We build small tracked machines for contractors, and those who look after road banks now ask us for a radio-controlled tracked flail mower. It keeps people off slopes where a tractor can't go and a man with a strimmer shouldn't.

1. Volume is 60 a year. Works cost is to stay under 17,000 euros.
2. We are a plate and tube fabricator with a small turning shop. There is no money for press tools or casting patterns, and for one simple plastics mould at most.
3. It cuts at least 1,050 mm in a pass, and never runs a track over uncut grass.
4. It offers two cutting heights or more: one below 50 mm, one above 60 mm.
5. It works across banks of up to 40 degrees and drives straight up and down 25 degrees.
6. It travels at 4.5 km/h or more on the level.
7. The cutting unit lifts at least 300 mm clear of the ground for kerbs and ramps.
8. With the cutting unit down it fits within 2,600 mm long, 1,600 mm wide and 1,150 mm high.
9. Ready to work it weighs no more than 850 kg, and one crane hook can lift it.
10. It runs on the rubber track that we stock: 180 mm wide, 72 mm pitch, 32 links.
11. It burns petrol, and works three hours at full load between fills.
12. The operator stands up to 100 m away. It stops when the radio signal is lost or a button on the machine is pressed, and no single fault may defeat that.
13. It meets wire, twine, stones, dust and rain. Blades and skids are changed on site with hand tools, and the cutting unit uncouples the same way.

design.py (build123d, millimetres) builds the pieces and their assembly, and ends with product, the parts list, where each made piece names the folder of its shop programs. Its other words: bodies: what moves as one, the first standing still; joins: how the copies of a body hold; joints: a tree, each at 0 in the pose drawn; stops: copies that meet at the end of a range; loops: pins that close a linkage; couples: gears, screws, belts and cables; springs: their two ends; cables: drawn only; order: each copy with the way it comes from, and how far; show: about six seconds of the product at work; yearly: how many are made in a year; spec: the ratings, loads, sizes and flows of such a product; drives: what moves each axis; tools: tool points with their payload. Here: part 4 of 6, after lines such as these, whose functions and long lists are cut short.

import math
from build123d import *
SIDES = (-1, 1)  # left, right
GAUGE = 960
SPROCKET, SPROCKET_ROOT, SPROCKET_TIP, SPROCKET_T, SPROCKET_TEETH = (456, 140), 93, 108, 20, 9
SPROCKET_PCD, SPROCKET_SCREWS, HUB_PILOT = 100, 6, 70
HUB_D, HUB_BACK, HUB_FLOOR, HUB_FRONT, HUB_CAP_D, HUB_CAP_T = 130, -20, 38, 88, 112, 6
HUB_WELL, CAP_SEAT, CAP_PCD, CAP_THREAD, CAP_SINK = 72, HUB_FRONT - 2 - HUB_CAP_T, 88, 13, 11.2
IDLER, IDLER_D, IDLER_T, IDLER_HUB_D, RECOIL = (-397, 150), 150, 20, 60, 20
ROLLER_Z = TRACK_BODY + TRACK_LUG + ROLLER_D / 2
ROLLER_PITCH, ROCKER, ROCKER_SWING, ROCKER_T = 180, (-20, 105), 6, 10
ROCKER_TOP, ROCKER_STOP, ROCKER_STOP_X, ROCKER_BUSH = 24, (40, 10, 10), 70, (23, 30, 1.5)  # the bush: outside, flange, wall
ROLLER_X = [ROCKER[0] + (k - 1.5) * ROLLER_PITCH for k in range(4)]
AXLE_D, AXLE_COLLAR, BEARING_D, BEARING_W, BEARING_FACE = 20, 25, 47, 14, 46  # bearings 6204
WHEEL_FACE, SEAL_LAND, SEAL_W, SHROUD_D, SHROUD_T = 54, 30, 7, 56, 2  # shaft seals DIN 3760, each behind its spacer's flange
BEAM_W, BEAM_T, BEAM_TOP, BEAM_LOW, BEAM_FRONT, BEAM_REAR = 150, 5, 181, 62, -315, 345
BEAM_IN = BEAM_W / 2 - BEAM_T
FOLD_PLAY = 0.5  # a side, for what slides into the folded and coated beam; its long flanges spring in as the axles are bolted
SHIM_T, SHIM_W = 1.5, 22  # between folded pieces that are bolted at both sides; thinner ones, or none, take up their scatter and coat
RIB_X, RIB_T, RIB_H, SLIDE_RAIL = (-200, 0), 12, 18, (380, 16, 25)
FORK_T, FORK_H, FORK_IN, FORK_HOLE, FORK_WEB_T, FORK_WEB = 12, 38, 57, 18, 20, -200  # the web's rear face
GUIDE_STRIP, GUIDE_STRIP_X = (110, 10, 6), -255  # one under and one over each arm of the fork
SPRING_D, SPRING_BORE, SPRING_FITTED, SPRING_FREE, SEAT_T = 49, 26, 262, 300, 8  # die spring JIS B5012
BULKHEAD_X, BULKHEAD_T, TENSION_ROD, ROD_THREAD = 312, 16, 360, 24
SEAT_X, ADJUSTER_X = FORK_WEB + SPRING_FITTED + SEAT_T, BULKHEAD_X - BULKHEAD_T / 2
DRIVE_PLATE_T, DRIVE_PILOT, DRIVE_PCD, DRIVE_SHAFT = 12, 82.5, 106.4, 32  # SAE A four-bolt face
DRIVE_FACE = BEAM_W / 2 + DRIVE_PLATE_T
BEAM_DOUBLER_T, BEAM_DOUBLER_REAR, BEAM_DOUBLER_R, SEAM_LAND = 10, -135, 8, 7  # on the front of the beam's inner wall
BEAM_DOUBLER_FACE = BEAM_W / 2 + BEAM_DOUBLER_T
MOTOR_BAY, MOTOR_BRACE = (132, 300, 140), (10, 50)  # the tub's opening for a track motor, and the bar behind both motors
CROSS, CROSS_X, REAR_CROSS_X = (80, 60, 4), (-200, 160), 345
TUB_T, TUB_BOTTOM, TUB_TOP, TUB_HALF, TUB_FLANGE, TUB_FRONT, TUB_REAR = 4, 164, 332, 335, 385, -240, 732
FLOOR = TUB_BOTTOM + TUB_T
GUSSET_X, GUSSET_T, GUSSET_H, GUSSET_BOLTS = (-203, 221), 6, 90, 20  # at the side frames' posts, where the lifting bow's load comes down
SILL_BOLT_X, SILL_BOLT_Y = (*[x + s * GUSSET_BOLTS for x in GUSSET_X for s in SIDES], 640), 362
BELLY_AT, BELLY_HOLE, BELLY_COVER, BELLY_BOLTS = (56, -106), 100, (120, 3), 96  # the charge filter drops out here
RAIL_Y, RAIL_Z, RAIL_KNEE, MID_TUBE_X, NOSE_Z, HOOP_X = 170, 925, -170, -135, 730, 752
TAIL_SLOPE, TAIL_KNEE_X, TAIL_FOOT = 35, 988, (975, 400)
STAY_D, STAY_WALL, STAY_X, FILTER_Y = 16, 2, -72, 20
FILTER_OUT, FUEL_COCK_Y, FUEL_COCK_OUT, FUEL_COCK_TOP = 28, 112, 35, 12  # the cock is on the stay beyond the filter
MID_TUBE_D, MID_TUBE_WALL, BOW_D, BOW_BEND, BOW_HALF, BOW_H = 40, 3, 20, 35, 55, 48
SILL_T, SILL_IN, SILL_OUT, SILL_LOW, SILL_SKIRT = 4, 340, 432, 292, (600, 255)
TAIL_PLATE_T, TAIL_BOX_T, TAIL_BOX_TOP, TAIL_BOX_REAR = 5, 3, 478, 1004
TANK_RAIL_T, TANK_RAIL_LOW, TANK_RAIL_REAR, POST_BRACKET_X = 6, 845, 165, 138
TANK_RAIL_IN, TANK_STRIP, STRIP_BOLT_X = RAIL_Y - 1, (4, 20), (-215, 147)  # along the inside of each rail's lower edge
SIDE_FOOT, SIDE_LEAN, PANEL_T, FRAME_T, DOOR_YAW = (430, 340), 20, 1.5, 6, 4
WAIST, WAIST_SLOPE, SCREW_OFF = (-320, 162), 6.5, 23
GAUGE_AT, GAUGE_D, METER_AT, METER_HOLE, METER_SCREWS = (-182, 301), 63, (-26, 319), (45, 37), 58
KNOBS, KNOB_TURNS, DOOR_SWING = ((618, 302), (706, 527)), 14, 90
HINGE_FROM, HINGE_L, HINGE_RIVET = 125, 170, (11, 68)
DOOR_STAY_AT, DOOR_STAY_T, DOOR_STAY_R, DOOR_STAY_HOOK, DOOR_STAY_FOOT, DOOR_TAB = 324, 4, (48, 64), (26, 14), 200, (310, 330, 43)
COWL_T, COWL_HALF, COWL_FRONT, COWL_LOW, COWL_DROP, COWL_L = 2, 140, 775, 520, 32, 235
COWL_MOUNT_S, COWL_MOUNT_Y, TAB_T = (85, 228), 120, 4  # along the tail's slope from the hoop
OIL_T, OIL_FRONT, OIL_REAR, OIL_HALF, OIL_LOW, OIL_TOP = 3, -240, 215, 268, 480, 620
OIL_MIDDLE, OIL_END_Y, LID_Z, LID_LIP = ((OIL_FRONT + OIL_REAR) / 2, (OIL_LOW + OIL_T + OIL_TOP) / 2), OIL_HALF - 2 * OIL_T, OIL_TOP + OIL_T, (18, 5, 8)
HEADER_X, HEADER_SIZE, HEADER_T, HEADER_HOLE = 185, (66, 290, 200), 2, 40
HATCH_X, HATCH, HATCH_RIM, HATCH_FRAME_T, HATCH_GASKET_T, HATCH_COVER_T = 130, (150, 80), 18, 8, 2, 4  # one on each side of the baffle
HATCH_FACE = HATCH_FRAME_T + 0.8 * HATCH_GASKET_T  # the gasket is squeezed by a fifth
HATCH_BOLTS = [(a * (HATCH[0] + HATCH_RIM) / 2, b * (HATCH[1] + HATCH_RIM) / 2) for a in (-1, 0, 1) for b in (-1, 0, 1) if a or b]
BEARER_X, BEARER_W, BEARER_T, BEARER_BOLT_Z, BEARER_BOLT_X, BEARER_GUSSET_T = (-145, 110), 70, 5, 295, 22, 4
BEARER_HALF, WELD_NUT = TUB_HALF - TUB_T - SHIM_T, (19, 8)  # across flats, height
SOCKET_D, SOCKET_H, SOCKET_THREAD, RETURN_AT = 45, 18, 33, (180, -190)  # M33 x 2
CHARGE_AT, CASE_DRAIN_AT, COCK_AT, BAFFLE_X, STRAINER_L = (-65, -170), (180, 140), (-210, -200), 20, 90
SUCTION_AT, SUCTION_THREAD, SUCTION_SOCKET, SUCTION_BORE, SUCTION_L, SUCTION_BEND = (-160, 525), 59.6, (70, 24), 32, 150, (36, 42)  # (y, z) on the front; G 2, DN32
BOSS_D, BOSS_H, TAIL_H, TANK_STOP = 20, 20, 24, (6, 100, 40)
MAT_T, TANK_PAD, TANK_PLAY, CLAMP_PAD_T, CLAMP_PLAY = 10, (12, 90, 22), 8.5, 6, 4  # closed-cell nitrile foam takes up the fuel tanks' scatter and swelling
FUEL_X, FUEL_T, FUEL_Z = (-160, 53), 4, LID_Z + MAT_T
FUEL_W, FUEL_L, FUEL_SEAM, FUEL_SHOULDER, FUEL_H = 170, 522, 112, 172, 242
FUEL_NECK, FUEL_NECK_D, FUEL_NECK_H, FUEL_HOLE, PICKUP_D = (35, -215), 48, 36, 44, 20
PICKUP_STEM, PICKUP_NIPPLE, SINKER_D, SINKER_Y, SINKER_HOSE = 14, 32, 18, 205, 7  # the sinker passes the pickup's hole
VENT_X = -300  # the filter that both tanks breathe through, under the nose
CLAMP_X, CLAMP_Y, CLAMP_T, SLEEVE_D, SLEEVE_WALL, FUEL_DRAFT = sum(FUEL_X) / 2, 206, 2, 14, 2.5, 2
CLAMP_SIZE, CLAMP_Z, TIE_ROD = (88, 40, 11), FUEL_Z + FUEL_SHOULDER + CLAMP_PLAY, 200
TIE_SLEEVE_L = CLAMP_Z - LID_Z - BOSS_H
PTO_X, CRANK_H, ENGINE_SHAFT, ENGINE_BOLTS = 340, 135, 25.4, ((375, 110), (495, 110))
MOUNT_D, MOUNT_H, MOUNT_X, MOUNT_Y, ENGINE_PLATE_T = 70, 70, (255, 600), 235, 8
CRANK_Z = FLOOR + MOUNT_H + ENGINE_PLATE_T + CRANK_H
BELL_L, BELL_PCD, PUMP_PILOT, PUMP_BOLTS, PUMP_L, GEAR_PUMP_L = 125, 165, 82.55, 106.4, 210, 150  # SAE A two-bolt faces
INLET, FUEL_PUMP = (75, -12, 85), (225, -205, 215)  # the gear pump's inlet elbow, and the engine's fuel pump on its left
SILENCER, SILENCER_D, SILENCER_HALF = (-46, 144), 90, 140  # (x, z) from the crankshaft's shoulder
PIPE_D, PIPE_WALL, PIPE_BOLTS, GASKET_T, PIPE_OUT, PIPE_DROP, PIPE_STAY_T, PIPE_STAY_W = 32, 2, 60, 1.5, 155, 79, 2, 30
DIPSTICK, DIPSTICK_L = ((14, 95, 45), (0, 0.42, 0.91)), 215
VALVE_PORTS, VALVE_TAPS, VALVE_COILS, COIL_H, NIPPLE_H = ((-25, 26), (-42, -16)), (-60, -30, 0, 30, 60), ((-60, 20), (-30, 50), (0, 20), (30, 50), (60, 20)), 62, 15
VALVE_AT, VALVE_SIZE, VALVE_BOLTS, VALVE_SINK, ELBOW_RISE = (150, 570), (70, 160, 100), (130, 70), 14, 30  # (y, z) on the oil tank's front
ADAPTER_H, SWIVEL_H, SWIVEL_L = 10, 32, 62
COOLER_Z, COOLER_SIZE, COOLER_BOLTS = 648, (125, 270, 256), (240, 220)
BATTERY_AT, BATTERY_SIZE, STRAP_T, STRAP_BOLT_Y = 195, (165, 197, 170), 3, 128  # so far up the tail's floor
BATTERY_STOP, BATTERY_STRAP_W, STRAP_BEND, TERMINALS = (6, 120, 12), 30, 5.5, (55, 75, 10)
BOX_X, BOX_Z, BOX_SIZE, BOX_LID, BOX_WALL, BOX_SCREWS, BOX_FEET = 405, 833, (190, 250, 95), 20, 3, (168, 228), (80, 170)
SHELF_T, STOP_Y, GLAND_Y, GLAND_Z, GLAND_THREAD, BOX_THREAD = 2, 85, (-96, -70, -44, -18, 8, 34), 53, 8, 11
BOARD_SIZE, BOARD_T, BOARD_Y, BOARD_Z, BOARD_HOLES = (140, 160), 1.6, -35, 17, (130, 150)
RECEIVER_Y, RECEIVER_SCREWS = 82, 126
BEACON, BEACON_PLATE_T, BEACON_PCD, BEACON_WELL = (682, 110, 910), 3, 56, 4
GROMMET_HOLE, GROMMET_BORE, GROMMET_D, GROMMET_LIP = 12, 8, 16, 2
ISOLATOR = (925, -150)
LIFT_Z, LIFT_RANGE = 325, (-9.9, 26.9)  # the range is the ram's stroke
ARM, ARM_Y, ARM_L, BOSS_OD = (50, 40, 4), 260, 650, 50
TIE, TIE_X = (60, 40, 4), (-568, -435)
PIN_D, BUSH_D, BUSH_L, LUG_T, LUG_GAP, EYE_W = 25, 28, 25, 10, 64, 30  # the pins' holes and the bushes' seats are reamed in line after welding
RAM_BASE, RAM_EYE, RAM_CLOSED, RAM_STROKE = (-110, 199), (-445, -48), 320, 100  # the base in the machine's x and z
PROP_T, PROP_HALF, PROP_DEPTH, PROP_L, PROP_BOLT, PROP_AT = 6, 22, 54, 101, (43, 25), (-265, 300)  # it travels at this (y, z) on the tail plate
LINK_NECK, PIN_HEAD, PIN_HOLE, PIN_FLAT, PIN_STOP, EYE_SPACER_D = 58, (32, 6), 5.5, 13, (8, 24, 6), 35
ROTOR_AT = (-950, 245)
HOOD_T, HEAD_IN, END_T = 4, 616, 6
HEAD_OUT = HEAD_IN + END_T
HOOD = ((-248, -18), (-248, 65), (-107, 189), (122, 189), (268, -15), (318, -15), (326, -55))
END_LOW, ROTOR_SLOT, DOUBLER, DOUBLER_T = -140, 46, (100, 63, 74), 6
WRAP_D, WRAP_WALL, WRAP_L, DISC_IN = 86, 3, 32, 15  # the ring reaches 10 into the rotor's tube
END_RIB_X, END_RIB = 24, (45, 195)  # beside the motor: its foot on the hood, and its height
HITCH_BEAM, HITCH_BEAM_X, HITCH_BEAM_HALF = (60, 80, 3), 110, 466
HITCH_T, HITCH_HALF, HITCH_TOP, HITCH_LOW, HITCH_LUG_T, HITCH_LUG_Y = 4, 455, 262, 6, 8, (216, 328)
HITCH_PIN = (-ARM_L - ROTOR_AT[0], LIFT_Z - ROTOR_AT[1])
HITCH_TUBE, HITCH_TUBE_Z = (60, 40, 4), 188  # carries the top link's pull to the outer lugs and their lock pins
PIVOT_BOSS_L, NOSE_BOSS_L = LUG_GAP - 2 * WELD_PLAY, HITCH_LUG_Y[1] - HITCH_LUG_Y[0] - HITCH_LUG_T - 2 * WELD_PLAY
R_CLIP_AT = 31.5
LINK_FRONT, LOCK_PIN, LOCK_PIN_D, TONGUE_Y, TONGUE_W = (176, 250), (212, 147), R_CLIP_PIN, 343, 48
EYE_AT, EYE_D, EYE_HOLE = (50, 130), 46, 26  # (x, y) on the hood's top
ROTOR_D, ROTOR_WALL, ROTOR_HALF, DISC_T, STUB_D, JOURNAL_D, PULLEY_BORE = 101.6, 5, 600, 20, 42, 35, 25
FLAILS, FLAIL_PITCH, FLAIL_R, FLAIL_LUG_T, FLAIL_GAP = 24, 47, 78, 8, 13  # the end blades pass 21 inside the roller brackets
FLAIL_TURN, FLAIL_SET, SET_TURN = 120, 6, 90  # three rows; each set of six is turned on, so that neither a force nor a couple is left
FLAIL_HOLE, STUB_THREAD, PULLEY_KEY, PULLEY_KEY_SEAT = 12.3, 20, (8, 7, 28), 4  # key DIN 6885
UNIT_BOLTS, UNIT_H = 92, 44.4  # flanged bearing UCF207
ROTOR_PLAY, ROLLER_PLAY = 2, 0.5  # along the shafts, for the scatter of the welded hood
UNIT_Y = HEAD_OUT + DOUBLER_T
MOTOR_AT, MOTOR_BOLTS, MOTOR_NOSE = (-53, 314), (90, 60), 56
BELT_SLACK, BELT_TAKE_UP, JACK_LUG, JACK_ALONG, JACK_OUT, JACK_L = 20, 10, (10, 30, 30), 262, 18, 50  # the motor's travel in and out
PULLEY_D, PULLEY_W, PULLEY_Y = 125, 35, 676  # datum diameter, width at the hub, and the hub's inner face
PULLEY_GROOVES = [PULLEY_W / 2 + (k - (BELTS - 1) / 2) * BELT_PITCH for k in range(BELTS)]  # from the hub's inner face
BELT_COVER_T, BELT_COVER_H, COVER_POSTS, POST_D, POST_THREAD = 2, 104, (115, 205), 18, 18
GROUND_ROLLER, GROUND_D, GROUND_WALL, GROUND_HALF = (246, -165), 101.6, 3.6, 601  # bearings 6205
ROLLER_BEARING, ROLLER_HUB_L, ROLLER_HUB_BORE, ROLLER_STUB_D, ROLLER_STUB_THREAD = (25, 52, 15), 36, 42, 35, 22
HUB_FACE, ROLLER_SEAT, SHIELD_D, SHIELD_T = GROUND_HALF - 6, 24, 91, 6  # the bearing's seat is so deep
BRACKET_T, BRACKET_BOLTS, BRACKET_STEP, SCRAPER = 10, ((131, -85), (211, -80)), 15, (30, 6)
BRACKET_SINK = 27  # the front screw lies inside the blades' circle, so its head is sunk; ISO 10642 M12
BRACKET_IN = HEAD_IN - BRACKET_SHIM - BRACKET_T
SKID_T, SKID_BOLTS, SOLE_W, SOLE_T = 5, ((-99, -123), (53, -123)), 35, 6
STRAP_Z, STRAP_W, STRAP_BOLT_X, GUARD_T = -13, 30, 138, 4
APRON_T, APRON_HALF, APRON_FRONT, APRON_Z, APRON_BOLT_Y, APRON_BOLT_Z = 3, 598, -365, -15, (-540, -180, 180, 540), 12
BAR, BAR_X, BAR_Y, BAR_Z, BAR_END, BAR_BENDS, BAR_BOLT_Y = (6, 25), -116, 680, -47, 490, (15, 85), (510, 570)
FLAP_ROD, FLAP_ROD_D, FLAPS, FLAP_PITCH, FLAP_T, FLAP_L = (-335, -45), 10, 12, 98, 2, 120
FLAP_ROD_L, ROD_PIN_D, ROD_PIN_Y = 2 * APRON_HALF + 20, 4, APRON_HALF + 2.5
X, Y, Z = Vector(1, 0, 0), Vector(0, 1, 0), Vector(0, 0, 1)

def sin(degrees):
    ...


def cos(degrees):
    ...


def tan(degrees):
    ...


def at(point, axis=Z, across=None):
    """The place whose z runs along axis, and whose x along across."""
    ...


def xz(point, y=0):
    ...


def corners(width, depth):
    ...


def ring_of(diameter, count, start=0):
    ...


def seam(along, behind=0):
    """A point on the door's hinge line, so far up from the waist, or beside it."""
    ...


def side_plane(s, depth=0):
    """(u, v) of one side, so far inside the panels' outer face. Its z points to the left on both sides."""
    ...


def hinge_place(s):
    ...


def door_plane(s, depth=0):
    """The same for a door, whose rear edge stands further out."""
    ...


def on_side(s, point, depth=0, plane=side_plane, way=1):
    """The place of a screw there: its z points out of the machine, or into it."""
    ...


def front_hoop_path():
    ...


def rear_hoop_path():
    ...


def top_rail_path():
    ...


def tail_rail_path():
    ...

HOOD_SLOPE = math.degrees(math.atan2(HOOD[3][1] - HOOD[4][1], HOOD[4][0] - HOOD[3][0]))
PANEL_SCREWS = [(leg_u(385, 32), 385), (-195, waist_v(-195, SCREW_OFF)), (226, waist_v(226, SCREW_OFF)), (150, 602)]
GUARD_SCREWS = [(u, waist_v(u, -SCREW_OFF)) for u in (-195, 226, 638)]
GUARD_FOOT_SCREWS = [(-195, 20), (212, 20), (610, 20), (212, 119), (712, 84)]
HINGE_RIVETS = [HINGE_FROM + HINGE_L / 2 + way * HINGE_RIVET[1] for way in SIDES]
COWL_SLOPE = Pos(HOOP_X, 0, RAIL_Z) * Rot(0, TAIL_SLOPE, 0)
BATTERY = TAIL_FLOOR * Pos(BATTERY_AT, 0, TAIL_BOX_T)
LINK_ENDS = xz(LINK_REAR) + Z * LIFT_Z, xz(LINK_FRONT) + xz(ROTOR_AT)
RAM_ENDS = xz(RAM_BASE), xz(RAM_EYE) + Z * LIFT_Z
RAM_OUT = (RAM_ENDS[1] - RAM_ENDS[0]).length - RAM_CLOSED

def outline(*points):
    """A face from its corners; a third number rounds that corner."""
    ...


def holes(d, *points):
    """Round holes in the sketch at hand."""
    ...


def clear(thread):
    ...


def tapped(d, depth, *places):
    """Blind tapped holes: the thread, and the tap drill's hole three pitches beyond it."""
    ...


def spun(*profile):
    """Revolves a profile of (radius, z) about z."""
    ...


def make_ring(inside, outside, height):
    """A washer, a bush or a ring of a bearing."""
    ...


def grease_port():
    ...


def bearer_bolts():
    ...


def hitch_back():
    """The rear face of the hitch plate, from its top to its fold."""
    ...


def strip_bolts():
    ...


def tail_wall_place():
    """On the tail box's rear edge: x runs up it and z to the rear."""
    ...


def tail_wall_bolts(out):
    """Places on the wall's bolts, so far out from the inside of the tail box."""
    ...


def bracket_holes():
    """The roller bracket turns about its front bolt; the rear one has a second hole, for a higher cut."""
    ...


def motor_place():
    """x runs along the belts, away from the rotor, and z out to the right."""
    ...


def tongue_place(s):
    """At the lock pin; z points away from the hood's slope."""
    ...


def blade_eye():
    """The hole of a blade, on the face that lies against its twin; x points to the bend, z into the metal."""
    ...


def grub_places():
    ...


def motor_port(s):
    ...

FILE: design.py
def make_roller_stub():
    """z counts from the hub's face. The seal runs on its collar."""
    end, r, collar = BRACKET_IN - SHIELD_T - HUB_FACE, ROLLER_BEARING[0] / 2 - 0.01, ROLLER_STUB_D / 2
    shoulder, tip = ROLLER_BEARING[2] - ROLLER_SEAT + ROLLER_PLAY, -ROLLER_SEAT - 8
    with BuildPart() as stub:
        spun((0, tip), (r - 1, tip), (r, tip + 1), (r, shoulder), (collar - 1.5, shoulder), (collar, shoulder + 2.5), (collar, end - 0.5),
             (collar - 0.5, end), (0, end))
        tapped(12, ROLLER_STUB_THREAD, (0, 0, end))
    return stub.part


def make_roller_seal(inside=ROLLER_STUB_D, outside=ROLLER_BEARING[1]):
    """Its outer face lies on z = 0, with the dust lip; the sprung lip faces the bearing."""
    shaft, rim = inside / 2, outside / 2
    with BuildPart() as seal:
        spun((shaft, 0.3), (shaft + 1.5, 0), (rim - 0.6, 0), (rim, 0.7), (rim, SEAL_W - 0.7), (rim - 0.6, SEAL_W), (rim - 2.4, SEAL_W), (rim - 2.4, 2),
             (shaft + 2.5, 2), (shaft + 2.5, SEAL_W - 0.4), (shaft + 1.6, SEAL_W - 0.4), (shaft, 5), (shaft + 1.4, 1.6), (shaft, 0.7))
    return seal.part


def make_roller_shield():
    """Stands still in the mouth of the roller's tube, and keeps wire and twine from the seal."""
    return make_ring(clear(12), SHIELD_D, SHIELD_T)


def make_roller_bracket(s=-1):
    """The left one, or with s = 1 the right."""
    (x, z), (front, rear) = GROUND_ROLLER, BRACKET_BOLTS
    with BuildPart() as bracket:
        with BuildSketch(Plane.XZ):
            add(outline((front[0] - 22, front[1] + 22, 18), (front[0] - 22, front[1] - 22, 18), (x + 5, z - 42, 30), (x + 88, z + 22, 10),
                        (x + 60, z + 75, 15), (rear[0], rear[1] + 45, 20)))
            holes(clear(12), GROUND_ROLLER, *bracket_holes())
        extrude(amount=BRACKET_T / 2, both=True)
        with Locations(at(xz(front, -s * BRACKET_T / 2), -s * Y)):
            CounterSinkHole(clear(12) / 2, BRACKET_SINK / 2, counter_sink_angle=90)
    return bracket.part


def make_right_roller_bracket():
    return make_roller_bracket(1)


def make_scraper():
    with BuildPart() as bar:
        Box(SCRAPER[0], 2 * BRACKET_IN, SCRAPER[1])
    return bar.part


# ======== Where the copies stand

LIFT, HEAD, ENGINE = Pos(0, 0, LIFT_Z), Pos(xz(ROTOR_AT)), Pos(PTO_X, 0, CRANK_Z)
ROTOR, SHAFT = HEAD * at((0, 0, 0), Y), ENGINE * at((0, 0, 0), -X, -Y)
PUMP = SHAFT * Pos(0, 0, BELL_L)
VALVE = at((OIL_FRONT - BOSS_H, *VALVE_AT), -X, -Y)
COOLER = at((COWL_FRONT + COWL_T, 0, COOLER_Z), X, Y)
BOX = Pos(BOX_X, 0, BOX_Z)
GLANDS = [BOX * at((BOX_SIZE[0] / 2, y, GLAND_Z), X, Z) for y in GLAND_Y]
BOARD = BOX * Pos(0, BOARD_Y, BOARD_Z)
STOP = BOX * Pos(0, STOP_Y, BOX_SIZE[2])
METER = on_side(-1, METER_AT) * Rot(0, 0, WAIST_SLOPE)
PIPE = ENGINE * Pos(xz(SILENCER, SILENCER_HALF + GASKET_T))
MOTOR = HEAD * motor_place()
COVER = HEAD * at((0, HEAD_OUT, 0), Y, xz(MOTOR_AT))
RAM_WAY, LINK_WAY = [(b - a).normalized() for a, b in (RAM_ENDS, LINK_ENDS)]
RAM = at(RAM_ENDS[0], Y.cross(RAM_WAY), RAM_WAY)
PROP = Pos(TUB_REAR + TAIL_PLATE_T, *PROP_AT)
FIXED_WHEELS = [(x, ROLLER_Z) for x in ROLLER_X[::3]]
ROCKING_WHEELS = [(x, ROLLER_Z) for x in ROLLER_X[1:3]]
ROLLERS = [(x, ROLLER_Z) for x in ROLLER_X]
STATIONS = [ROTOR * Pos(0, 0, (k - (FLAILS - 1) / 2) * FLAIL_PITCH) * Rot(0, 0, k * FLAIL_TURN + k // FLAIL_SET * SET_TURN) for k in range(FLAILS)]
FUEL_TANKS = [Pos(x, 0, FUEL_Z) * Rot(0, 0, turn) for x, turn in zip(FUEL_X, (0, 180))]
PICKUPS = [Pos(x, 0, FUEL_Z + FUEL_H + GROMMET_LIP) * Rot(0, 0, turn) for x, turn in zip(FUEL_X, (-90, 90))]
SINKERS = [p * Pos(0, SINKER_Y, FUEL_T + SINKER_D / 2) for p in FUEL_TANKS]
FUEL_COCK = Pos(STAY_X, FUEL_COCK_Y, RAIL_Z)
STOP_OFF = TANK_STOP[0] / 2 + TANK_PLAY - (FUEL_SEAM - TANK_PAD[2]) * tan(FUEL_DRAFT)
TANK_STOPS = [p * Rot(0, 0, 90 * k) * Pos((FUEL_W, FUEL_L)[k % 2] / 2 + STOP_OFF, 0, -MAT_T) for p in FUEL_TANKS for k in range(4)]
CLAMPS = [Pos(CLAMP_X, s * CLAMP_Y, CLAMP_Z) for s in SIDES]
OIL_ENDS = [Pos(xz(OIL_MIDDLE, s * OIL_END_Y)) * Rot(0, 0, 90 + 90 * s) for s in SIDES]
HATCHES = [p * at((HATCH_X, -OIL_T / 2, 0), -Y) for p in OIL_ENDS]
HEADER = Pos(HEADER_X, 0, LID_Z)
SUCTION = at((OIL_FRONT - SUCTION_SOCKET[1], *SUCTION_AT), -X, (0, -INLET[0] - SUCTION_AT[0], CRANK_Z + INLET[1] - SUCTION_AT[1]))
VALVE_ELBOWS = [VALVE * Pos(*p, VALVE_SIZE[0] + ADAPTER_H) * Rot(0, 0, ELBOW_RISE) for p in VALVE_PORTS]
NOSE_WAY = (top_rail_path()[1] - top_rail_path()[0]).normalized()
VENT = at(Vector(RAIL_KNEE, RAIL_Y, RAIL_Z) + NOSE_WAY * (VENT_X - RAIL_KNEE) / NOSE_WAY.X, NOSE_WAY.cross(Y), -Y)
SOCKETS = [Pos(*RETURN_AT, LID_Z), HEADER * Pos(0, 0, HEADER_SIZE[2]), *[at((*p, OIL_LOW), -Z) for p in (CHARGE_AT, CASE_DRAIN_AT)],
           at((*COCK_AT, OIL_LOW), -Z, -X)]
COWL_TABS = [COWL_SLOPE * Pos(along, s * COWL_MOUNT_Y) * Rot(0, 0, 90 - 90 * s) for s in SIDES for along in COWL_MOUNT_S]
TUBE_ENDS = [*[at(path[end], path[end] - path[end + way]) for path in (front_hoop_path(), rear_hoop_path()) for end, way in ((0, 1), (-1, -1))],
             *[at(xz(TAIL_FOOT, s * RAIL_Y), tail_rail_path()[2] - tail_rail_path()[1]) for s in SIDES]]
MOUNTS = [Pos(x, s * MOUNT_Y, FLOOR) for x in MOUNT_X for s in SIDES]
PULLEYS = [HEAD * at(xz(p, PULLEY_Y), Y, xz(MOTOR_AT) if p == MOTOR_AT else X) for p in ((0, 0), MOTOR_AT)]
EYES = [*RAM_ENDS, *LINK_ENDS]
GRIP, HITCH_GRIP = LUG_GAP + 2 * LUG_T, HITCH_LUG_Y[1] - HITCH_LUG_Y[0] + HITCH_LUG_T
PINS = [*[at((0, s * (ARM_Y - GRIP / 2), LIFT_Z), -s * Y, Z) for s in SIDES],
        *[at(p - Y * GRIP / 2, -Y, across) for p, across in zip(EYES, (X, X, X, Z))]]
HITCH_PINS = [HEAD * at(xz(HITCH_PIN, s * (HITCH_LUG_Y[0] - HITCH_LUG_T / 2)), -s * Y, Z) for s in SIDES]
LOCK_PINS = [HEAD * at(xz(LOCK_PIN, s * (HITCH_LUG_Y[1] - HITCH_LUG_T / 2)), -s * Y, (sin(HOOD_SLOPE), 0, cos(HOOD_SLOPE))) for s in SIDES]
BOSSES = [*[((0, s * ARM_Y), PIVOT_BOSS_L) for s in SIDES], *[((-ARM_L, s * sum(HITCH_LUG_Y) / 2), NOSE_BOSS_L) for s in SIDES]]


def track(s, point=(0, 0), out=0):
    """A point of the left or right track unit, so far outside its middle."""
    return xz(point, s * (GAUGE / 2 + out))


def axle_ends(points, half):
    """Places on both sides of those axles in both track units, their z pointing away from the middle."""
    return [at(track(s, p) + Y * w * half, w * Y) for s in SIDES for p in points for w in SIDES]


def drive(s, out=0):
    return at(track(s, SPROCKET, out), s * Y)


def on_head(s, point, y, way=1):
    return HEAD * at(xz(point, s * y), way * s * Y, -s * X)


def under(places, grip):
    """The nuts of bolts that stand at places."""
    return [p * Pos(0, 0, -grip) * Rot(180, 0, 0) for p in places]


def hinge_leaf(s, yaw):
    return hinge_place(s) * Rot(0, s * yaw, 0) * Pos(0, HINGE_FROM + HINGE_L / 2) * Rot(90 + 90 * s, 0, 0)


GUSSETS = [Pos(x, 0) * Rot(0, 0, 90 - 90 * s) for s in SIDES for x in GUSSET_X]
ADJUSTERS = [at(track(s, (ADJUSTER_X, IDLER[1])), -X, Z) for s in SIDES]
SILL_BOLTS = [at((x, s * SILL_BOLT_Y, TUB_TOP - TUB_T), -Z) for s in SIDES for x in SILL_BOLT_X]
STRAP_BOLTS = [BATTERY * at((0, s * STRAP_BOLT_Y, -TAIL_BOX_T), -Z) for s in SIDES]
BELLY_NUTS = [Pos(*BELLY_AT, FLOOR) * Pos(p) for p in corners(BELLY_BOLTS, BELLY_BOLTS)]
METER_BOLTS = [METER * Pos(s * METER_SCREWS / 2, 0, 3) for s in SIDES]
UNIT_SCREWS = [on_head(s, p, HEAD_IN, -1) for s in SIDES for p in corners(UNIT_BOLTS, UNIT_BOLTS)]
BRACKET_SCREWS = [on_head(s, p, BRACKET_IN, -1) for s in SIDES for p in BRACKET_BOLTS]
SKID_SCREWS = [on_head(s, p, HEAD_IN, -1) for s in SIDES for p in SKID_BOLTS]
GUARD_BOLTS = [on_head(-1, (s * STRAP_BOLT_X, STRAP_Z), HEAD_IN, -1) for s in SIDES]
APRON_BOLTS = [HEAD * at((HOOD[0][0] - APRON_T, y, APRON_BOLT_Z), -X) for y in APRON_BOLT_Y]
BAR_BOLTS = [HEAD * at((APRON_FRONT - BAR[0], s * y, BAR_Z), -X) for s in SIDES for y in BAR_BOLT_Y]
FLAIL_BOLTS = [p * Pos(FLAIL_R, 0, FLAIL_GAP / 2 + FLAIL_LUG_T) for p in STATIONS]

PLACES = {
    # track units and chassis
    "Track": [Pos(track(s)) for s in SIDES],
    "Track beam": [Pos(track(s)) for s in SIDES],
    "Beam rib": [Pos(track(s, (x, BEAM_TOP))) for s in SIDES for x in RIB_X],
    "Slide rail": [Pos(track(s, (sum(RIB_X) / 2, BEAM_TOP + RIB_H))) for s in SIDES],
    "Guide strip": [Pos(track(s, (GUIDE_STRIP_X, top), w * (edge - GUIDE_STRIP[1] / 2))) for s in SIDES for w in SIDES
                    for edge, top in ((BEAM_IN, IDLER[1] - FORK_H / 2 - FOLD_PLAY), (BEAM_IN - BEAM_T, BEAM_TOP - BEAM_T))],
    "Rocker stop": [Pos(track(s, (ROCKER[0] + k * ROCKER_STOP_X, ROCKER[1] + ROCKER_TOP), w * (BEAM_IN - ROCKER_STOP[1] / 2)))
                    for s in SIDES for w in SIDES for k in SIDES],
    "Bulkhead": [Pos(track(s, (BULKHEAD_X, IDLER[1]))) for s in SIDES],
    "Drive plate": [Pos(track(s, SPROCKET, DRIVE_PLATE_T / 2 - DRIVE_FACE)) for s in SIDES],
    "Beam doubler": [Pos(track(s, out=BEAM_DOUBLER_T / 2 - BEAM_DOUBLER_FACE)) for s in SIDES],
    "Front cross member": [Pos(CROSS_X[0], 0, TUB_BOTTOM - CROSS[1] / 2)],
    "Cross member": [Pos(CROSS_X[1], 0, TUB_BOTTOM - CROSS[1] / 2)],
    "Rear cross member": [Pos(REAR_CROSS_X, 0, TUB_BOTTOM - CROSS[1] / 2)],
    "Motor brace": [Pos(SPROCKET[0] + (MOTOR_BAY[0] + MOTOR_BRACE[0]) / 2, 0, TUB_BOTTOM)],
    "Tub": [Pos()],
    "Tub rib": GUSSETS,
    "Belly nut": BELLY_NUTS,
    "Belly cover": [Pos(*BELLY_AT, TUB_BOTTOM)],
    "Belly bolt": under(BELLY_NUTS, TUB_T + BELLY_COVER[1]),
    "Pivot lug": [LIFT * Pos(0, s * ARM_Y + w * (LUG_GAP + LUG_T) / 2) for s in SIDES for w in SIDES],
    "Ram lug": [Pos(xz(RAM_BASE, s * (LUG_GAP + LUG_T) / 2)) for s in SIDES],
    "Track roller": [at(track(s, p), Y) for s in SIDES for p in ROLLERS],
    "Idler hub": [at(track(s, IDLER), Y) for s in SIDES],
    "Idler disc": [at(track(s, IDLER), Y) for s in SIDES],
    "Wheel bearing outer ring": axle_ends([*ROLLERS, IDLER], BEARING_FACE - BEARING_W),
    "Wheel bearing inner ring": axle_ends([*ROLLERS, IDLER], BEARING_FACE - BEARING_W),
    "Wheel seal": [p * Rot(180, 0, 0) for p in axle_ends([*ROLLERS, IDLER], WHEEL_FACE)],
    "Axle": [at(track(s, p), Y) for s in SIDES for p in [*FIXED_WHEELS, ROCKER]],
    "Short axle": [at(track(s, p), Y) for s in SIDES for p in [*ROCKING_WHEELS, IDLER]],
    "Axle spacer": axle_ends(FIXED_WHEELS, BEARING_FACE),
    "Short spacer": axle_ends([*ROCKING_WHEELS, IDLER], BEARING_FACE),
    "Axle bolt": [at(track(s, p) + Y * w * BEAM_W / 2, w * Y) for s in SIDES for p in [*FIXED_WHEELS, ROCKER] for w in SIDES
                  if (p, w) != (FIXED_WHEELS[0], -s)] + axle_ends([IDLER], FORK_IN + FORK_T),
    "Long axle bolt": [at(track(s, FIXED_WHEELS[0], -BEAM_DOUBLER_FACE), -s * Y) for s in SIDES],
    "Rocker screw": axle_ends(ROCKING_WHEELS, FORK_IN + ROCKER_T),
    "Rocker plate": [Pos(track(s, ROCKER, w * (FORK_IN + ROCKER_T / 2))) for s in SIDES for w in SIDES],
    "Rocker bush": [at(track(s, ROCKER, w * (FORK_IN + ROCKER_T)), s * w * Y) for s in SIDES for w in SIDES],
    "Rocker shim": [at(track(s, ROCKER, w * (FORK_IN + ROCKER_T + ROCKER_BUSH[2])), s * w * Y) for s in SIDES for w in SIDES],
    "Fork arm": [Pos(track(s, IDLER, w * (FORK_IN + FORK_T / 2))) for s in SIDES for w in SIDES],
    "Fork web": [Pos(track(s, (FORK_WEB, IDLER[1]))) for s in SIDES],
    "Recoil spring": [at(track(s, (FORK_WEB, IDLER[1])), X) for s in SIDES],
    "Spring seat": [at(track(s, (SEAT_X, IDLER[1])), -X) for s in SIDES],
    "Stop sleeve": [at(track(s, (SEAT_X - SEAT_T, IDLER[1])), -X) for s in SIDES],
    "Tension rod": [at(track(s, (SEAT_X + ROD_THREAD, IDLER[1])), X) for s in SIDES],
    "Preload nut": [at(track(s, (FORK_WEB - FORK_WEB_T, IDLER[1])), -X) for s in SIDES],
    "Adjuster barrel": ADJUSTERS,
    "Adjuster plunger": [at(track(s, (SEAT_X, IDLER[1])), X) for s in SIDES],
    "Adjuster nut": under(ADJUSTERS, BULKHEAD_T),
    "Grease valve": [at((p * grease_port()).position, Z, s * Y) for s, p in zip(SIDES, ADJUSTERS)],
    "Track motor": [drive(s, -DRIVE_FACE) for s in SIDES],
    "Track motor shaft": [drive(s, -DRIVE_FACE) for s in SIDES],
    "Track motor bolt": [drive(s, -BEAM_W / 2) * Pos(p) for s in SIDES for p in ring_of(DRIVE_PCD, 4, 45)],
    "Hub key": [drive(s, (HUB_BACK + HUB_FLOOR - 1) / 2) * Pos(DRIVE_SHAFT / 2 - 5, 0) for s in SIDES],
    "Drive hub": [drive(s) for s in SIDES],
    "Sprocket": [drive(s) for s in SIDES],
    "Sprocket screw": [drive(s, -SPROCKET_T / 2) * at((*p, 0), -Z) for s in SIDES for p in ring_of(SPROCKET_PCD, SPROCKET_SCREWS)],
    "Hub washer": [drive(s, HUB_FLOOR) for s in SIDES],
    "Hub bolt": [drive(s, HUB_FLOOR + 4) for s in SIDES],
    "Hub cap": [drive(s, CAP_SEAT) for s in SIDES],
    "Hub cap screw": [drive(s, CAP_SEAT + HUB_CAP_T) * Pos(p) for s in SIDES for p in ring_of(CAP_PCD, 3)],
    # lift and hitch
    "Lift arm": [LIFT * Pos(-ARM_L / 2, s * ARM_Y) for s in SIDES],
    "Lift tie": [LIFT * Pos(x, 0) for x in TIE_X],
    "Tie strap": [LIFT * Pos(x, 0, TIE[1] / 2) * Rot(0, 0, 90 - 90 * s) for x in TIE_X for s in SIDES],
    "Link plate": [LIFT * Pos(0, s * (LUG_GAP + LUG_T) / 2) for s in SIDES],
    "Pivot boss": [LIFT * at(p, Y) for p, _ in BOSSES[:2]],
    "Nose boss": [LIFT * at(p, Y) for p, _ in BOSSES[2:]],
    "Lift bush": [LIFT * at(p, w * Y) * Pos(0, 0, length / 2 - BUSH_L - 1) for p, length in BOSSES for w in SIDES],
    "Pin": PINS,
    "Hitch pin": HITCH_PINS,
    "Pin stop": [p * Pos(-PIN_FLAT - 0.3 - PIN_STOP[0] / 2, 0) for p in PINS + HITCH_PINS],
    "Spring pin": [p * at((-20, 0, -grip - PIN_HOLE), X) for pins, grip in ((PINS, GRIP), (HITCH_PINS, HITCH_GRIP)) for p in pins],
    "Pin shim": [p * Pos(0, 0, -grip) * Rot(180, 0, 0) for pins, grip in ((PINS, GRIP), (HITCH_PINS, HITCH_GRIP)) for p in pins],
    "Eye spacer": [at(p + Y * w * (EYE_W / 2 + 0.25), w * Y) for p in EYES for w in SIDES],
    "Ram barrel": [RAM],
    "Ram rod": [RAM * Pos(RAM_OUT, 0)],
    "Top link end": [at(p, Y.cross(LINK_WAY), LINK_WAY * w) for p, w in zip(LINK_ENDS, (1, -1))],
    "Top link barrel": [at(LINK_ENDS[1] - LINK_WAY * LINK_NECK, -LINK_WAY)],
    "Hitch plate": [HEAD],
    "Hitch tube": [HEAD * Pos(hitch_back()[0][0] + HITCH_TUBE[0] / 2, 0, HITCH_TUBE_Z)],
    "Hitch end": [HEAD * Pos(0, s * (HITCH_HALF - 2 * HITCH_T)) for s in SIDES],
    "Outer hitch lug": [HEAD * Pos(0, s * HITCH_LUG_Y[1]) for s in SIDES],
    "Inner hitch lug": [HEAD * Pos(0, s * HITCH_LUG_Y[0]) for s in SIDES],
    "Top hitch lug": [HEAD * Pos(0, s * (LUG_GAP + LUG_T) / 2) for s in SIDES],
    "Lock pin": LOCK_PINS,
    "R-clip": [HEAD * at(xz(LOCK_PIN, s * (HITCH_LUG_Y[1] - HITCH_LUG_T / 2 + R_CLIP_AT)), -Y, (cos(HOOD_SLOPE), 0, -sin(HOOD_SLOPE)))
               for s in SIDES],
    # cage
    "Left sill": [Pos()],
    "Right sill": [Pos()],
    "Tail plate": [Pos(TUB_REAR, 0)],
    "Side frame": [side_plane(s, PANEL_T + FRAME_T / 2) for s in SIDES],
    "Sill gusset": GUSSETS,
    "Front hoop": [Pos()],
    "Rear hoop": [Pos()],
    "Top rail": [Pos(0, s * RAIL_Y) for s in SIDES],
    "Tail rail": [Pos(0, s * RAIL_Y) for s in SIDES],
    "Cage tube": [Pos(MID_TUBE_X, 0, RAIL_Z)],
    "Cage stay": [Pos(STAY_X, 0, RAIL_Z)],
    "Lifting bow": [Pos(MID_TUBE_X, 0, RAIL_Z + MID_TUBE_D / 2)],
    "Tank rail": [Pos(0, s * (TANK_RAIL_IN + TANK_RAIL_T / 2)) for s in SIDES],
    "Tank strip": [Pos(0, s * (TANK_RAIL_IN - TANK_STRIP[0] / 2)) for s in SIDES],
    "Strip bolt": [at(xz(p, s * (TANK_RAIL_IN - TANK_STRIP[0])), -s * Y) for s in SIDES for p in strip_bolts()],

    "Post bracket": [Pos(POST_BRACKET_X, s * RAIL_Y, RAIL_Z) * Rot(0, 0, 90 - 90 * s) for s in SIDES],
    "Door jamb": [door_plane(s, PANEL_T + FRAME_T / 2) for s in SIDES],
    "Box shelf": [BOX],
    "Beacon plate": [Pos(BEACON)],
    "Tail box": [Pos()],
    "Tail wall": [tail_wall_place()],
    "Wall shim": [tail_wall_place() * p for p in tail_wall_bolts(TAIL_BOX_T)],
    "Wall nut": under([tail_wall_place() * p for p in tail_wall_bolts(0)], 0),
    "Wall bolt": [tail_wall_place() * p for p in tail_wall_bolts(2 * TAIL_BOX_T + SHIM_T)],
    "Ram prop": [PROP],
    "Prop screw": [PROP * at((PROP_T, 0, 0), X)],
    "Prop bolt": [PROP * Pos(*PROP_BOLT, PROP_HALF)],
    "Prop nut": under([PROP * Pos(*PROP_BOLT, PROP_HALF)], 2 * PROP_HALF),
    "Isolator plate": [Pos(*ISOLATOR, TAIL_BOX_TOP - 5)],
    "Cowl tab": COWL_TABS,
    "Tube plug": TUBE_ENDS,
    "Sill bolt": SILL_BOLTS,
    "Sill nut": under(SILL_BOLTS, TUB_T + SILL_T),
    # panels and instruments
    "Guard": [side_plane(s, PANEL_T * (s > 0)) for s in SIDES],
    "Left front panel": [side_plane(-1)],
    "Right front panel": [side_plane(1)],
    "Left door": [door_plane(-1)],
    "Right door": [door_plane(1)],
    "Door stay": [hinge_place(s) * Rot(0, s * DOOR_YAW, 0) * Pos(0, DOOR_STAY_AT) * Rot(90 * s, 0, 0) for s in SIDES],
    "Panel washer": [on_side(s, p) for s in SIDES for p in PANEL_SCREWS + GUARD_SCREWS],
    "Panel bolt": [on_side(s, p, -1.6) for s in SIDES for p in PANEL_SCREWS + GUARD_SCREWS],
    "Guard screw": [on_side(s, p) for s in SIDES for p in GUARD_FOOT_SCREWS],
    "Fixed hinge leaf": [hinge_leaf(s, 0) * Rot(0, 0, 180) for s in SIDES],
    "Door hinge leaf": [hinge_leaf(s, DOOR_YAW) for s in SIDES],
    "Panel rivet": [on_side(s, seam(along, -HINGE_RIVET[0])) for s in SIDES for along in HINGE_RIVETS],
    "Door rivet": [on_side(s, seam(along, HINGE_RIVET[0]), plane=door_plane) for s in SIDES for along in HINGE_RIVETS],
    "Door knob": [on_side(s, p, plane=door_plane) for s in SIDES for p in KNOBS],
    "Gauge": [on_side(-1, GAUGE_AT)],
    "Gauge dial": [on_side(-1, GAUGE_AT)],
    "Gauge ring": [on_side(-1, GAUGE_AT, PANEL_T, way=-1)],
    "Hour meter": [METER],
    "Meter screw": METER_BOLTS,
    "Meter nut": under(METER_BOLTS, 3 + PANEL_T),
    # cooler and battery
    "Cowl": [Pos()],
    "Cowl lid": [COWL_SLOPE * Pos(0, 0, -COWL_DROP)],
    "Cowl mount": [p * Pos(0, 0, -COWL_DROP) for p in COWL_TABS],
    "Cowl tab bolt": [p * Pos(0, 0, TAB_T / 2) for p in COWL_TABS],
    "Cowl lid bolt": under(COWL_TABS, COWL_DROP + COWL_T),
    "Oil cooler": [COOLER],
    "Cooler bolt": under([COOLER * Pos(p) for p in corners(*COOLER_BOLTS)], COWL_T),
    "Battery": [BATTERY],
    "Battery stop": [BATTERY * Pos(s * ((BATTERY_SIZE[0] + BATTERY_STOP[0]) / 2 + 0.5), 0) for s in SIDES],
    "Battery strap": [BATTERY],
    "Strap bolt": STRAP_BOLTS,
    "Strap nut": under(STRAP_BOLTS, TAIL_BOX_T + STRAP_T),
    "Isolator": [Pos(*ISOLATOR, TAIL_BOX_TOP - 5)],
    "Switch nut": under([Pos(*ISOLATOR, TAIL_BOX_TOP - 5)], TAIL_BOX_T) + under([STOP], BOX_WALL),
    # tanks and valves
    "Oil tank": [Pos()],
    "Oil tank end": OIL_ENDS,
    "Hatch frame": HATCHES,
    "Hatch gasket": [p * Pos(0, 0, HATCH_FRAME_T) for p in HATCHES],
    "Hatch cover": [p * Pos(0, 0, HATCH_FACE) for p in HATCHES],
    "Hatch bolt": [p * Pos(*q, HATCH_FACE + HATCH_COVER_T) for p in HATCHES for q in HATCH_BOLTS],
    "Oil tank baffle": [Pos(BAFFLE_X, 0)],
    "Oil tank lid": [Pos(0, 0, OIL_TOP)],
    "Header tank": [HEADER],
    "Header side": [HEADER * Pos(s * (HEADER_SIZE[0] / 2 - 2 * HEADER_T), 0) for s in SIDES],
    "Tank bearer": [Pos(x, 0) for x in BEARER_X],
    "Bearer shim": [at((x, s * BEARER_HALF, BEARER_BOLT_Z), s * Y) for x in BEARER_X for s in SIDES],
    "Bearer gusset": [Pos(x, 0) * Rot(0, 0, 90 - 90 * s) for x in BEARER_X for s in SIDES],
    "Tank socket": SOCKETS,
    "Suction socket": [SUCTION * Pos(0, 0, -SUCTION_SOCKET[1])],
    "Tank boss": [Pos(CLAMP_X, s * CLAMP_Y, LID_Z) for s in SIDES] + [VALVE * Pos(*p, -BOSS_H) for p in corners(*VALVE_BOLTS)],
    "Tank stop": TANK_STOPS,
    "Tank pad": [p * at((-TANK_STOP[0] / 2, 0, TANK_STOP[2] - TANK_PAD[2] / 2), -X) for p in TANK_STOPS],
    "Tank mat": FUEL_TANKS,
    "Bearer bolt": bearer_bolts(),
    "Bearer nut": under(bearer_bolts(), TUB_T + SHIM_T + BEARER_T),
    "Filler breather": [SOCKETS[1] * Pos(0, 0, SOCKET_H)],
    "Return filter": [SOCKETS[0] * Pos(0, 0, SOCKET_H)],
    "Suction strainer": [SUCTION],
    "Charge strainer": [SOCKETS[2] * Pos(0, 0, SOCKET_H)],
    "Drain union": [SOCKETS[3] * Pos(0, 0, SOCKET_H)],
    "Drain cock": [SOCKETS[4] * Pos(0, 0, SOCKET_H)],
    "Valve block": [VALVE],
    "Valve bolt": [VALVE * Pos(*p, VALVE_SIZE[0] - VALVE_SINK) for p in corners(*VALVE_BOLTS)],
    "Hose adapter": [p * Pos(0, 0, -ADAPTER_H) for p in VALVE_ELBOWS],
    "Swivel elbow": VALVE_ELBOWS,
    "Hose elbow": [MOTOR * motor_port(s) for s in SIDES],
    "Fuel tank": FUEL_TANKS,
    "Filler neck": [p * Pos(*FUEL_NECK, FUEL_SHOULDER) for p in FUEL_TANKS],
    "Fuel cap": [p * Pos(*FUEL_NECK, FUEL_SHOULDER + FUEL_NECK_H) for p in FUEL_TANKS],
    "Tank grommet": [p * Pos(0, 0, FUEL_H) for p in FUEL_TANKS],
    "Fuel pickup": PICKUPS,
    "Fuel sinker": SINKERS,
    "Tank clamp": CLAMPS,
    "Clamp pad": CLAMPS,
    "Tie rod": [Pos(CLAMP_X, s * CLAMP_Y, LID_Z + 2 + TIE_ROD) for s in SIDES],
    "Tie sleeve": [p * Pos(0, 0, -TIE_SLEEVE_L) for p in CLAMPS],
    "Tie rod nut": [p * Pos(0, 0, CLAMP_T) for p in CLAMPS],
    "Fuel filter": [Pos(STAY_X, FILTER_Y, RAIL_Z)],
    "Fuel cock": [FUEL_COCK],
    "Cock lever": [FUEL_COCK * Pos(FUEL_COCK_OUT, 0, FUEL_COCK_TOP)],
    "Vent filter": [VENT],
    # power unit
    "Engine mount": MOUNTS,
    "Mount top bolt": [p * Pos(0, 0, MOUNT_H + ENGINE_PLATE_T + PIPE_STAY_T * (p is MOUNTS[-1])) for p in MOUNTS],
    "Mount foot bolt": under(MOUNTS, TUB_T),
    "Engine plate": [Pos(0, 0, FLOOR + MOUNT_H)],
    "Engine": [ENGINE],
    "Engine cowling": [ENGINE],
    "Engine oil cap": [ENGINE * at(*DIPSTICK) * Pos(0, 0, DIPSTICK_L)],
    "Silencer": [ENGINE],
    "Crankshaft": [SHAFT],
    "Engine bolt": [at((x, s * y, FLOOR + MOUNT_H), -Z) for x, y in ENGINE_BOLTS for s in SIDES],
    "Tail pipe": [PIPE],
    "Pipe flange": [PIPE],
    "Pipe stay": [MOUNTS[-1] * Pos(0, 0, MOUNT_H + ENGINE_PLATE_T)],
    "Pipe gasket": [PIPE * Pos(0, -GASKET_T)],
    "Pipe bolt": [PIPE * at((0, 6, s * PIPE_BOLTS / 2), Y) for s in SIDES],
    "Crank key": [SHAFT * Pos(ENGINE_SHAFT / 2 - 3.2, 0, 40)],
    "Coupling": [SHAFT],
    "Bell housing": [SHAFT],
    "Bell bolt": [SHAFT * Pos(*p, 12) for p in ring_of(BELL_PCD, 4, 45)],
    "Track pump": [PUMP],
    "Pump shaft": [PUMP],
    "Pump key": [PUMP * Pos(7.1, 0, -29)],
    "Gear pump": [PUMP * Pos(0, 0, PUMP_L)],
    "Pump bolt": [PUMP * Pos(*p, z + 12) for z in (0, PUMP_L) for p in ring_of(PUMP_BOLTS, 2)],
    # controls
    "Control box": [BOX],
    "Control box lid": [BOX * Pos(0, 0, BOX_SIZE[2] - BOX_LID)],
    "Lid screw": [BOX * Pos(*p, BOX_SIZE[2] - 4) for p in corners(*BOX_SCREWS)],
    "Box bolt": under([BOX * Pos(p) for p in corners(*BOX_FEET)], SHELF_T),
    "Cable gland": GLANDS[1:2] + GLANDS[3:],
    "Twin gland": GLANDS[0:3:2],
    "Driver board": [BOARD],
    "Board screw": [BOX * Pos(x, y + BOARD_Y, BOARD_Z + BOARD_T) for x, y in corners(*BOARD_HOLES)],
    "Receiver": [BOX * Pos(0, RECEIVER_Y, BOARD_Z)],
    "Receiver screw": [BOX * Pos(s * RECEIVER_SCREWS / 2, RECEIVER_Y, BOARD_Z + 3) for s in SIDES],
    "Stop disc": [STOP],
    "Stop button": [STOP],
    "Beacon base": [Pos(BEACON)],
    "Beacon lens": [Pos(BEACON)],
    "Beacon bolt": under([Pos(BEACON) * Pos(p) for p in ring_of(BEACON_PCD, 3, 90)], BEACON_PLATE_T),
    "Grommet": [Pos(BEACON)],
    # flail head
    "Hood": [HEAD],
    "Left end plate": [HEAD * Pos(0, -HEAD_IN - END_T / 2)],
    "Right end plate": [HEAD * Pos(0, HEAD_IN + END_T / 2)],
    "End rib": [HEAD * Pos(END_RIB_X, HEAD_IN, HOOD[3][1])],
    "Hitch beam": [HEAD * Pos(HITCH_BEAM_X, 0, HOOD[3][1] + HITCH_BEAM[1] / 2)],
    "Cheek": [HEAD * Pos(0, s * (HITCH_BEAM_HALF + END_T / 2)) for s in SIDES],
    "Tongue": [HEAD * tongue_place(s) * Rot(90, 0, 0) for s in SIDES],
    "Lifting eye": [HEAD * Pos(*EYE_AT, HOOD[3][1])],
    "Guard bar": [HEAD * Pos(0, 0, BAR_Z) * Rot(90 - 90 * s, 0, 0) for s in SIDES],
    "Apron": [HEAD],
    "Rod tab": [HEAD * Pos(xz(FLAP_ROD, k * (APRON_HALF - TAB_T / 2))) for k in (-1, 0, 1)],
    "Flap rod": [HEAD * at(xz(FLAP_ROD), Y)],
    "Rod pin": [HEAD * at(xz(FLAP_ROD, s * ROD_PIN_Y) - X * 10, X) for s in SIDES],
    "Flap": [HEAD * Pos(xz(FLAP_ROD, s * (3 + (k + 0.5) * FLAP_PITCH))) for s in SIDES for k in range(FLAPS // 2)],
    "Apron bolt": APRON_BOLTS + BAR_BOLTS,
    "Apron nut": under(APRON_BOLTS, APRON_T + HOOD_T) + under(BAR_BOLTS, BAR[0] + APRON_T),
    "Skid plate": [HEAD * Pos(0, s * (HEAD_OUT + SKID_T / 2)) for s in SIDES],
    "Skid sole": [HEAD * Pos(0, s * (HEAD_IN + SOLE_W / 2)) for s in SIDES],
    "Skid bolt": SKID_SCREWS + GUARD_BOLTS,
    "Skid nut": under(SKID_SCREWS, END_T + SKID_T) + under(GUARD_BOLTS, END_T + GUARD_T),
    "Bearing guard": [HEAD * at((0, -HEAD_OUT, STRAP_Z), -Z)],
    "Rotor tube": [ROTOR],
    "Rotor disc": [on_head(s, (0, 0), ROTOR_HALF - DISC_IN) for s in SIDES],
    "Idle stub": [on_head(-1, (0, 0), UNIT_Y)],
    "Drive stub": [ROTOR * Pos(0, 0, UNIT_Y)],
    "Flail lug": [p * Pos(0, 0, w * (FLAIL_GAP + FLAIL_LUG_T) / 2) for p in STATIONS for w in SIDES],
    "Blade bush": [p * Pos(FLAIL_R, 0) for p in STATIONS],
    "Blade": [p * Pos(FLAIL_R, 0, w * 0.2) * Rot(90 - 90 * w, 0, 0) * blade_eye().inverse() for p in STATIONS for w in SIDES],
    "Flail bolt": FLAIL_BOLTS,
    "Flail nut": under(FLAIL_BOLTS, FLAIL_GAP + 2 * FLAIL_LUG_T),
    "Bearing plate": [on_head(s, (0, 0), HEAD_OUT) for s in SIDES],
    "Wrap ring": [on_head(s, (0, 0), HEAD_OUT, -1) for s in SIDES],
    "Slot filler": [HEAD * Pos(0, s * (HEAD_IN + END_T / 2)) for s in SIDES],
    "Bearing unit": [on_head(s, (0, 0), UNIT_Y) for s in SIDES],
    "Bearing insert": [on_head(s, (0, 0), UNIT_Y) for s in SIDES],
    "Grub screw": [on_head(s, (0, 0), UNIT_Y) * p for s in SIDES for p in grub_places()],
    "Bearing cap": [on_head(-1, (0, 0), UNIT_Y)],
    "Bearing bolt": UNIT_SCREWS,
    "Bearing nut": under(UNIT_SCREWS, 16 + DOUBLER_T + END_T),
    "Rotor motor": [MOTOR],
    "Rotor motor shaft": [MOTOR],
    "Motor washer": [MOTOR * Pos(*p, END_T) for p in corners(*MOTOR_BOLTS[::-1])],
    "Motor bolt": [MOTOR * Pos(*p, END_T + 2) for p in corners(*MOTOR_BOLTS[::-1])],
    "Jack lug": [COVER * Pos(JACK_ALONG, 0)],
    "Jack screw": [COVER * at((math.hypot(*MOTOR_AT) - MOTOR_NOSE / 2 - JACK_L, 0, JACK_OUT), -X)],
    "Jack nut": [COVER * at((JACK_ALONG - JACK_LUG[0] / 2, 0, JACK_OUT), -X)],
    "Pulley key": [p * Pos(PULLEY_BORE / 2 - PULLEY_KEY_SEAT, 0, PULLEY_W / 2) for p in PULLEYS],
    "Pulley": PULLEYS,
    "Pulley washer": [p * Pos(0, 0, PULLEY_W) for p in PULLEYS],
    "Pulley bolt": [p * Pos(0, 0, PULLEY_W + 3) for p in PULLEYS],
    "Belt": [COVER * Pos(0, 0, PULLEY_Y - HEAD_OUT + z) for z in PULLEY_GROOVES],
    "Belt cover rim": [COVER * Pos(0, 0, BELT_COVER_H / 2) * Rot(turn, 0, 0) for turn in (0, 180)],
    "Belt cover face": [COVER * Pos(0, 0, BELT_COVER_H)],
    "Cover post": [COVER * Pos(along, 0, BELT_COVER_H / 2) for along in COVER_POSTS],
    "Post bolt": under([COVER * Pos(along, 0) for along in COVER_POSTS], END_T),
    "Cover bolt": [COVER * Pos(along, 0, BELT_COVER_H + BELT_COVER_T) for along in COVER_POSTS],
    "Roller tube": [HEAD * at(xz(GROUND_ROLLER), Y)],
    "Roller hub": [on_head(s, GROUND_ROLLER, HUB_FACE) for s in SIDES],
    "Roller bearing outer ring": [on_head(s, GROUND_ROLLER, HUB_FACE - ROLLER_SEAT) for s in SIDES],
    "Roller bearing inner ring": [on_head(s, GROUND_ROLLER, HUB_FACE - ROLLER_SEAT) for s in SIDES],
    "Roller stub": [on_head(s, GROUND_ROLLER, HUB_FACE) for s in SIDES],
    "Roller seal": [on_head(s, GROUND_ROLLER, HUB_FACE, -1) for s in SIDES],
    "Roller shield": [on_head(s, GROUND_ROLLER, BRACKET_IN, -1) for s in SIDES],
    "Roller bracket": [HEAD * Pos(0, -BRACKET_IN - BRACKET_T / 2)],
    "Right roller bracket": [HEAD * Pos(0, BRACKET_IN + BRACKET_T / 2)],
    "Scraper": [HEAD * Pos(xz(GROUND_ROLLER)) * Rot(0, -20, 0) * Pos(GROUND_D / 2 + 4 + SCRAPER[0] / 2, 0)],
    "Stub bolt": [on_head(s, GROUND_ROLLER, BRACKET_IN + BRACKET_T) for s in SIDES],
    "Bracket washer": under(BRACKET_SCREWS, BRACKET_T),
    "Bracket screw": BRACKET_SCREWS[::2],
    "Bracket bolt": BRACKET_SCREWS[1::2],
    "Bracket nut": under(BRACKET_SCREWS, HEAD_OUT - BRACKET_IN),
}


# ======== The list of pieces

S235, S355, DC01, FREE_CUTTING, WEAR_STEEL = "mild steel S235", "structural steel S355", "steel DC01", "free-cutting steel 11SMnPb30", "wear steel 450 HB"
RED, GREY, WHITE, BLACK, ZINC = "#c4180c paint", "#c5c2b2 paint", "#e6e0cc paint", "black paint", "zinc steel"
ENGINE_NAME = "air-cooled petrol motor, V-twin engine 764 cc, 18 kW at 3600 rpm, electric start and throttle, 12 V 20 A alternator, fuel pump, oil pressure switch, speed signal, silencer with heat shield"
PUMP_NAME = "tandem hydraulic piston pump 2 x 10 cc, 210 bar, with charge pump and its 10 micron filter on a side head, shock valves and four proportional coils 12 V 14 W, SAE A"
TRACK_MOTOR = "hydraulic orbital wheel motor 200 cc with spring-applied brake, 400 Nm at 140 bar, 560 Nm at 200 bar, shaft 32"
MOTOR_NAME = "hydraulic gear motor 16 cc with outrigger bearing and case drain checks, 40 Nm at 175 bar, 3000 rpm"
RAM_NAME = f"hydraulic cylinder to order, bore 50, rod 30, stroke {RAM_STROKE}, {RAM_CLOSED} closed, ports at 45 and 90 degrees, eyes for 25 mm pins, collar 50 x 8 behind the rod's eye, 180 bar"
LINK_NAME = "turnbuckle top link M24, right- and left-hand, with lock nut and eyes for 25 mm pins"
UNIT_NAME = "four-bolt flange ball bearing 207 with a seat for an end cap, bore 35"
WHEEL_BEARING, GROUND_BEARING = "sealed ball bearing 6204-2RS, 20 x 47 x 14", "sealed ball bearing 6205-2RS, 25 x 52 x 15"
VALVE_NAME = ("hydraulic valve block 80 l/min: two main reliefs 200 and 180 bar, rotor valve with cross-line reliefs, "
              "lift valve with float position, flow control 4 l/min and load-holding check, "
              "reducing and relieving valve 35 bar for weight relief, 3/2 brake valve, oil temperature sensor, five coils 12 V 15 W")
ADJUSTER_NAME = "track grease cylinder, plunger 28, stroke 40, 300 bar, held by its check valve, tail stud M16"
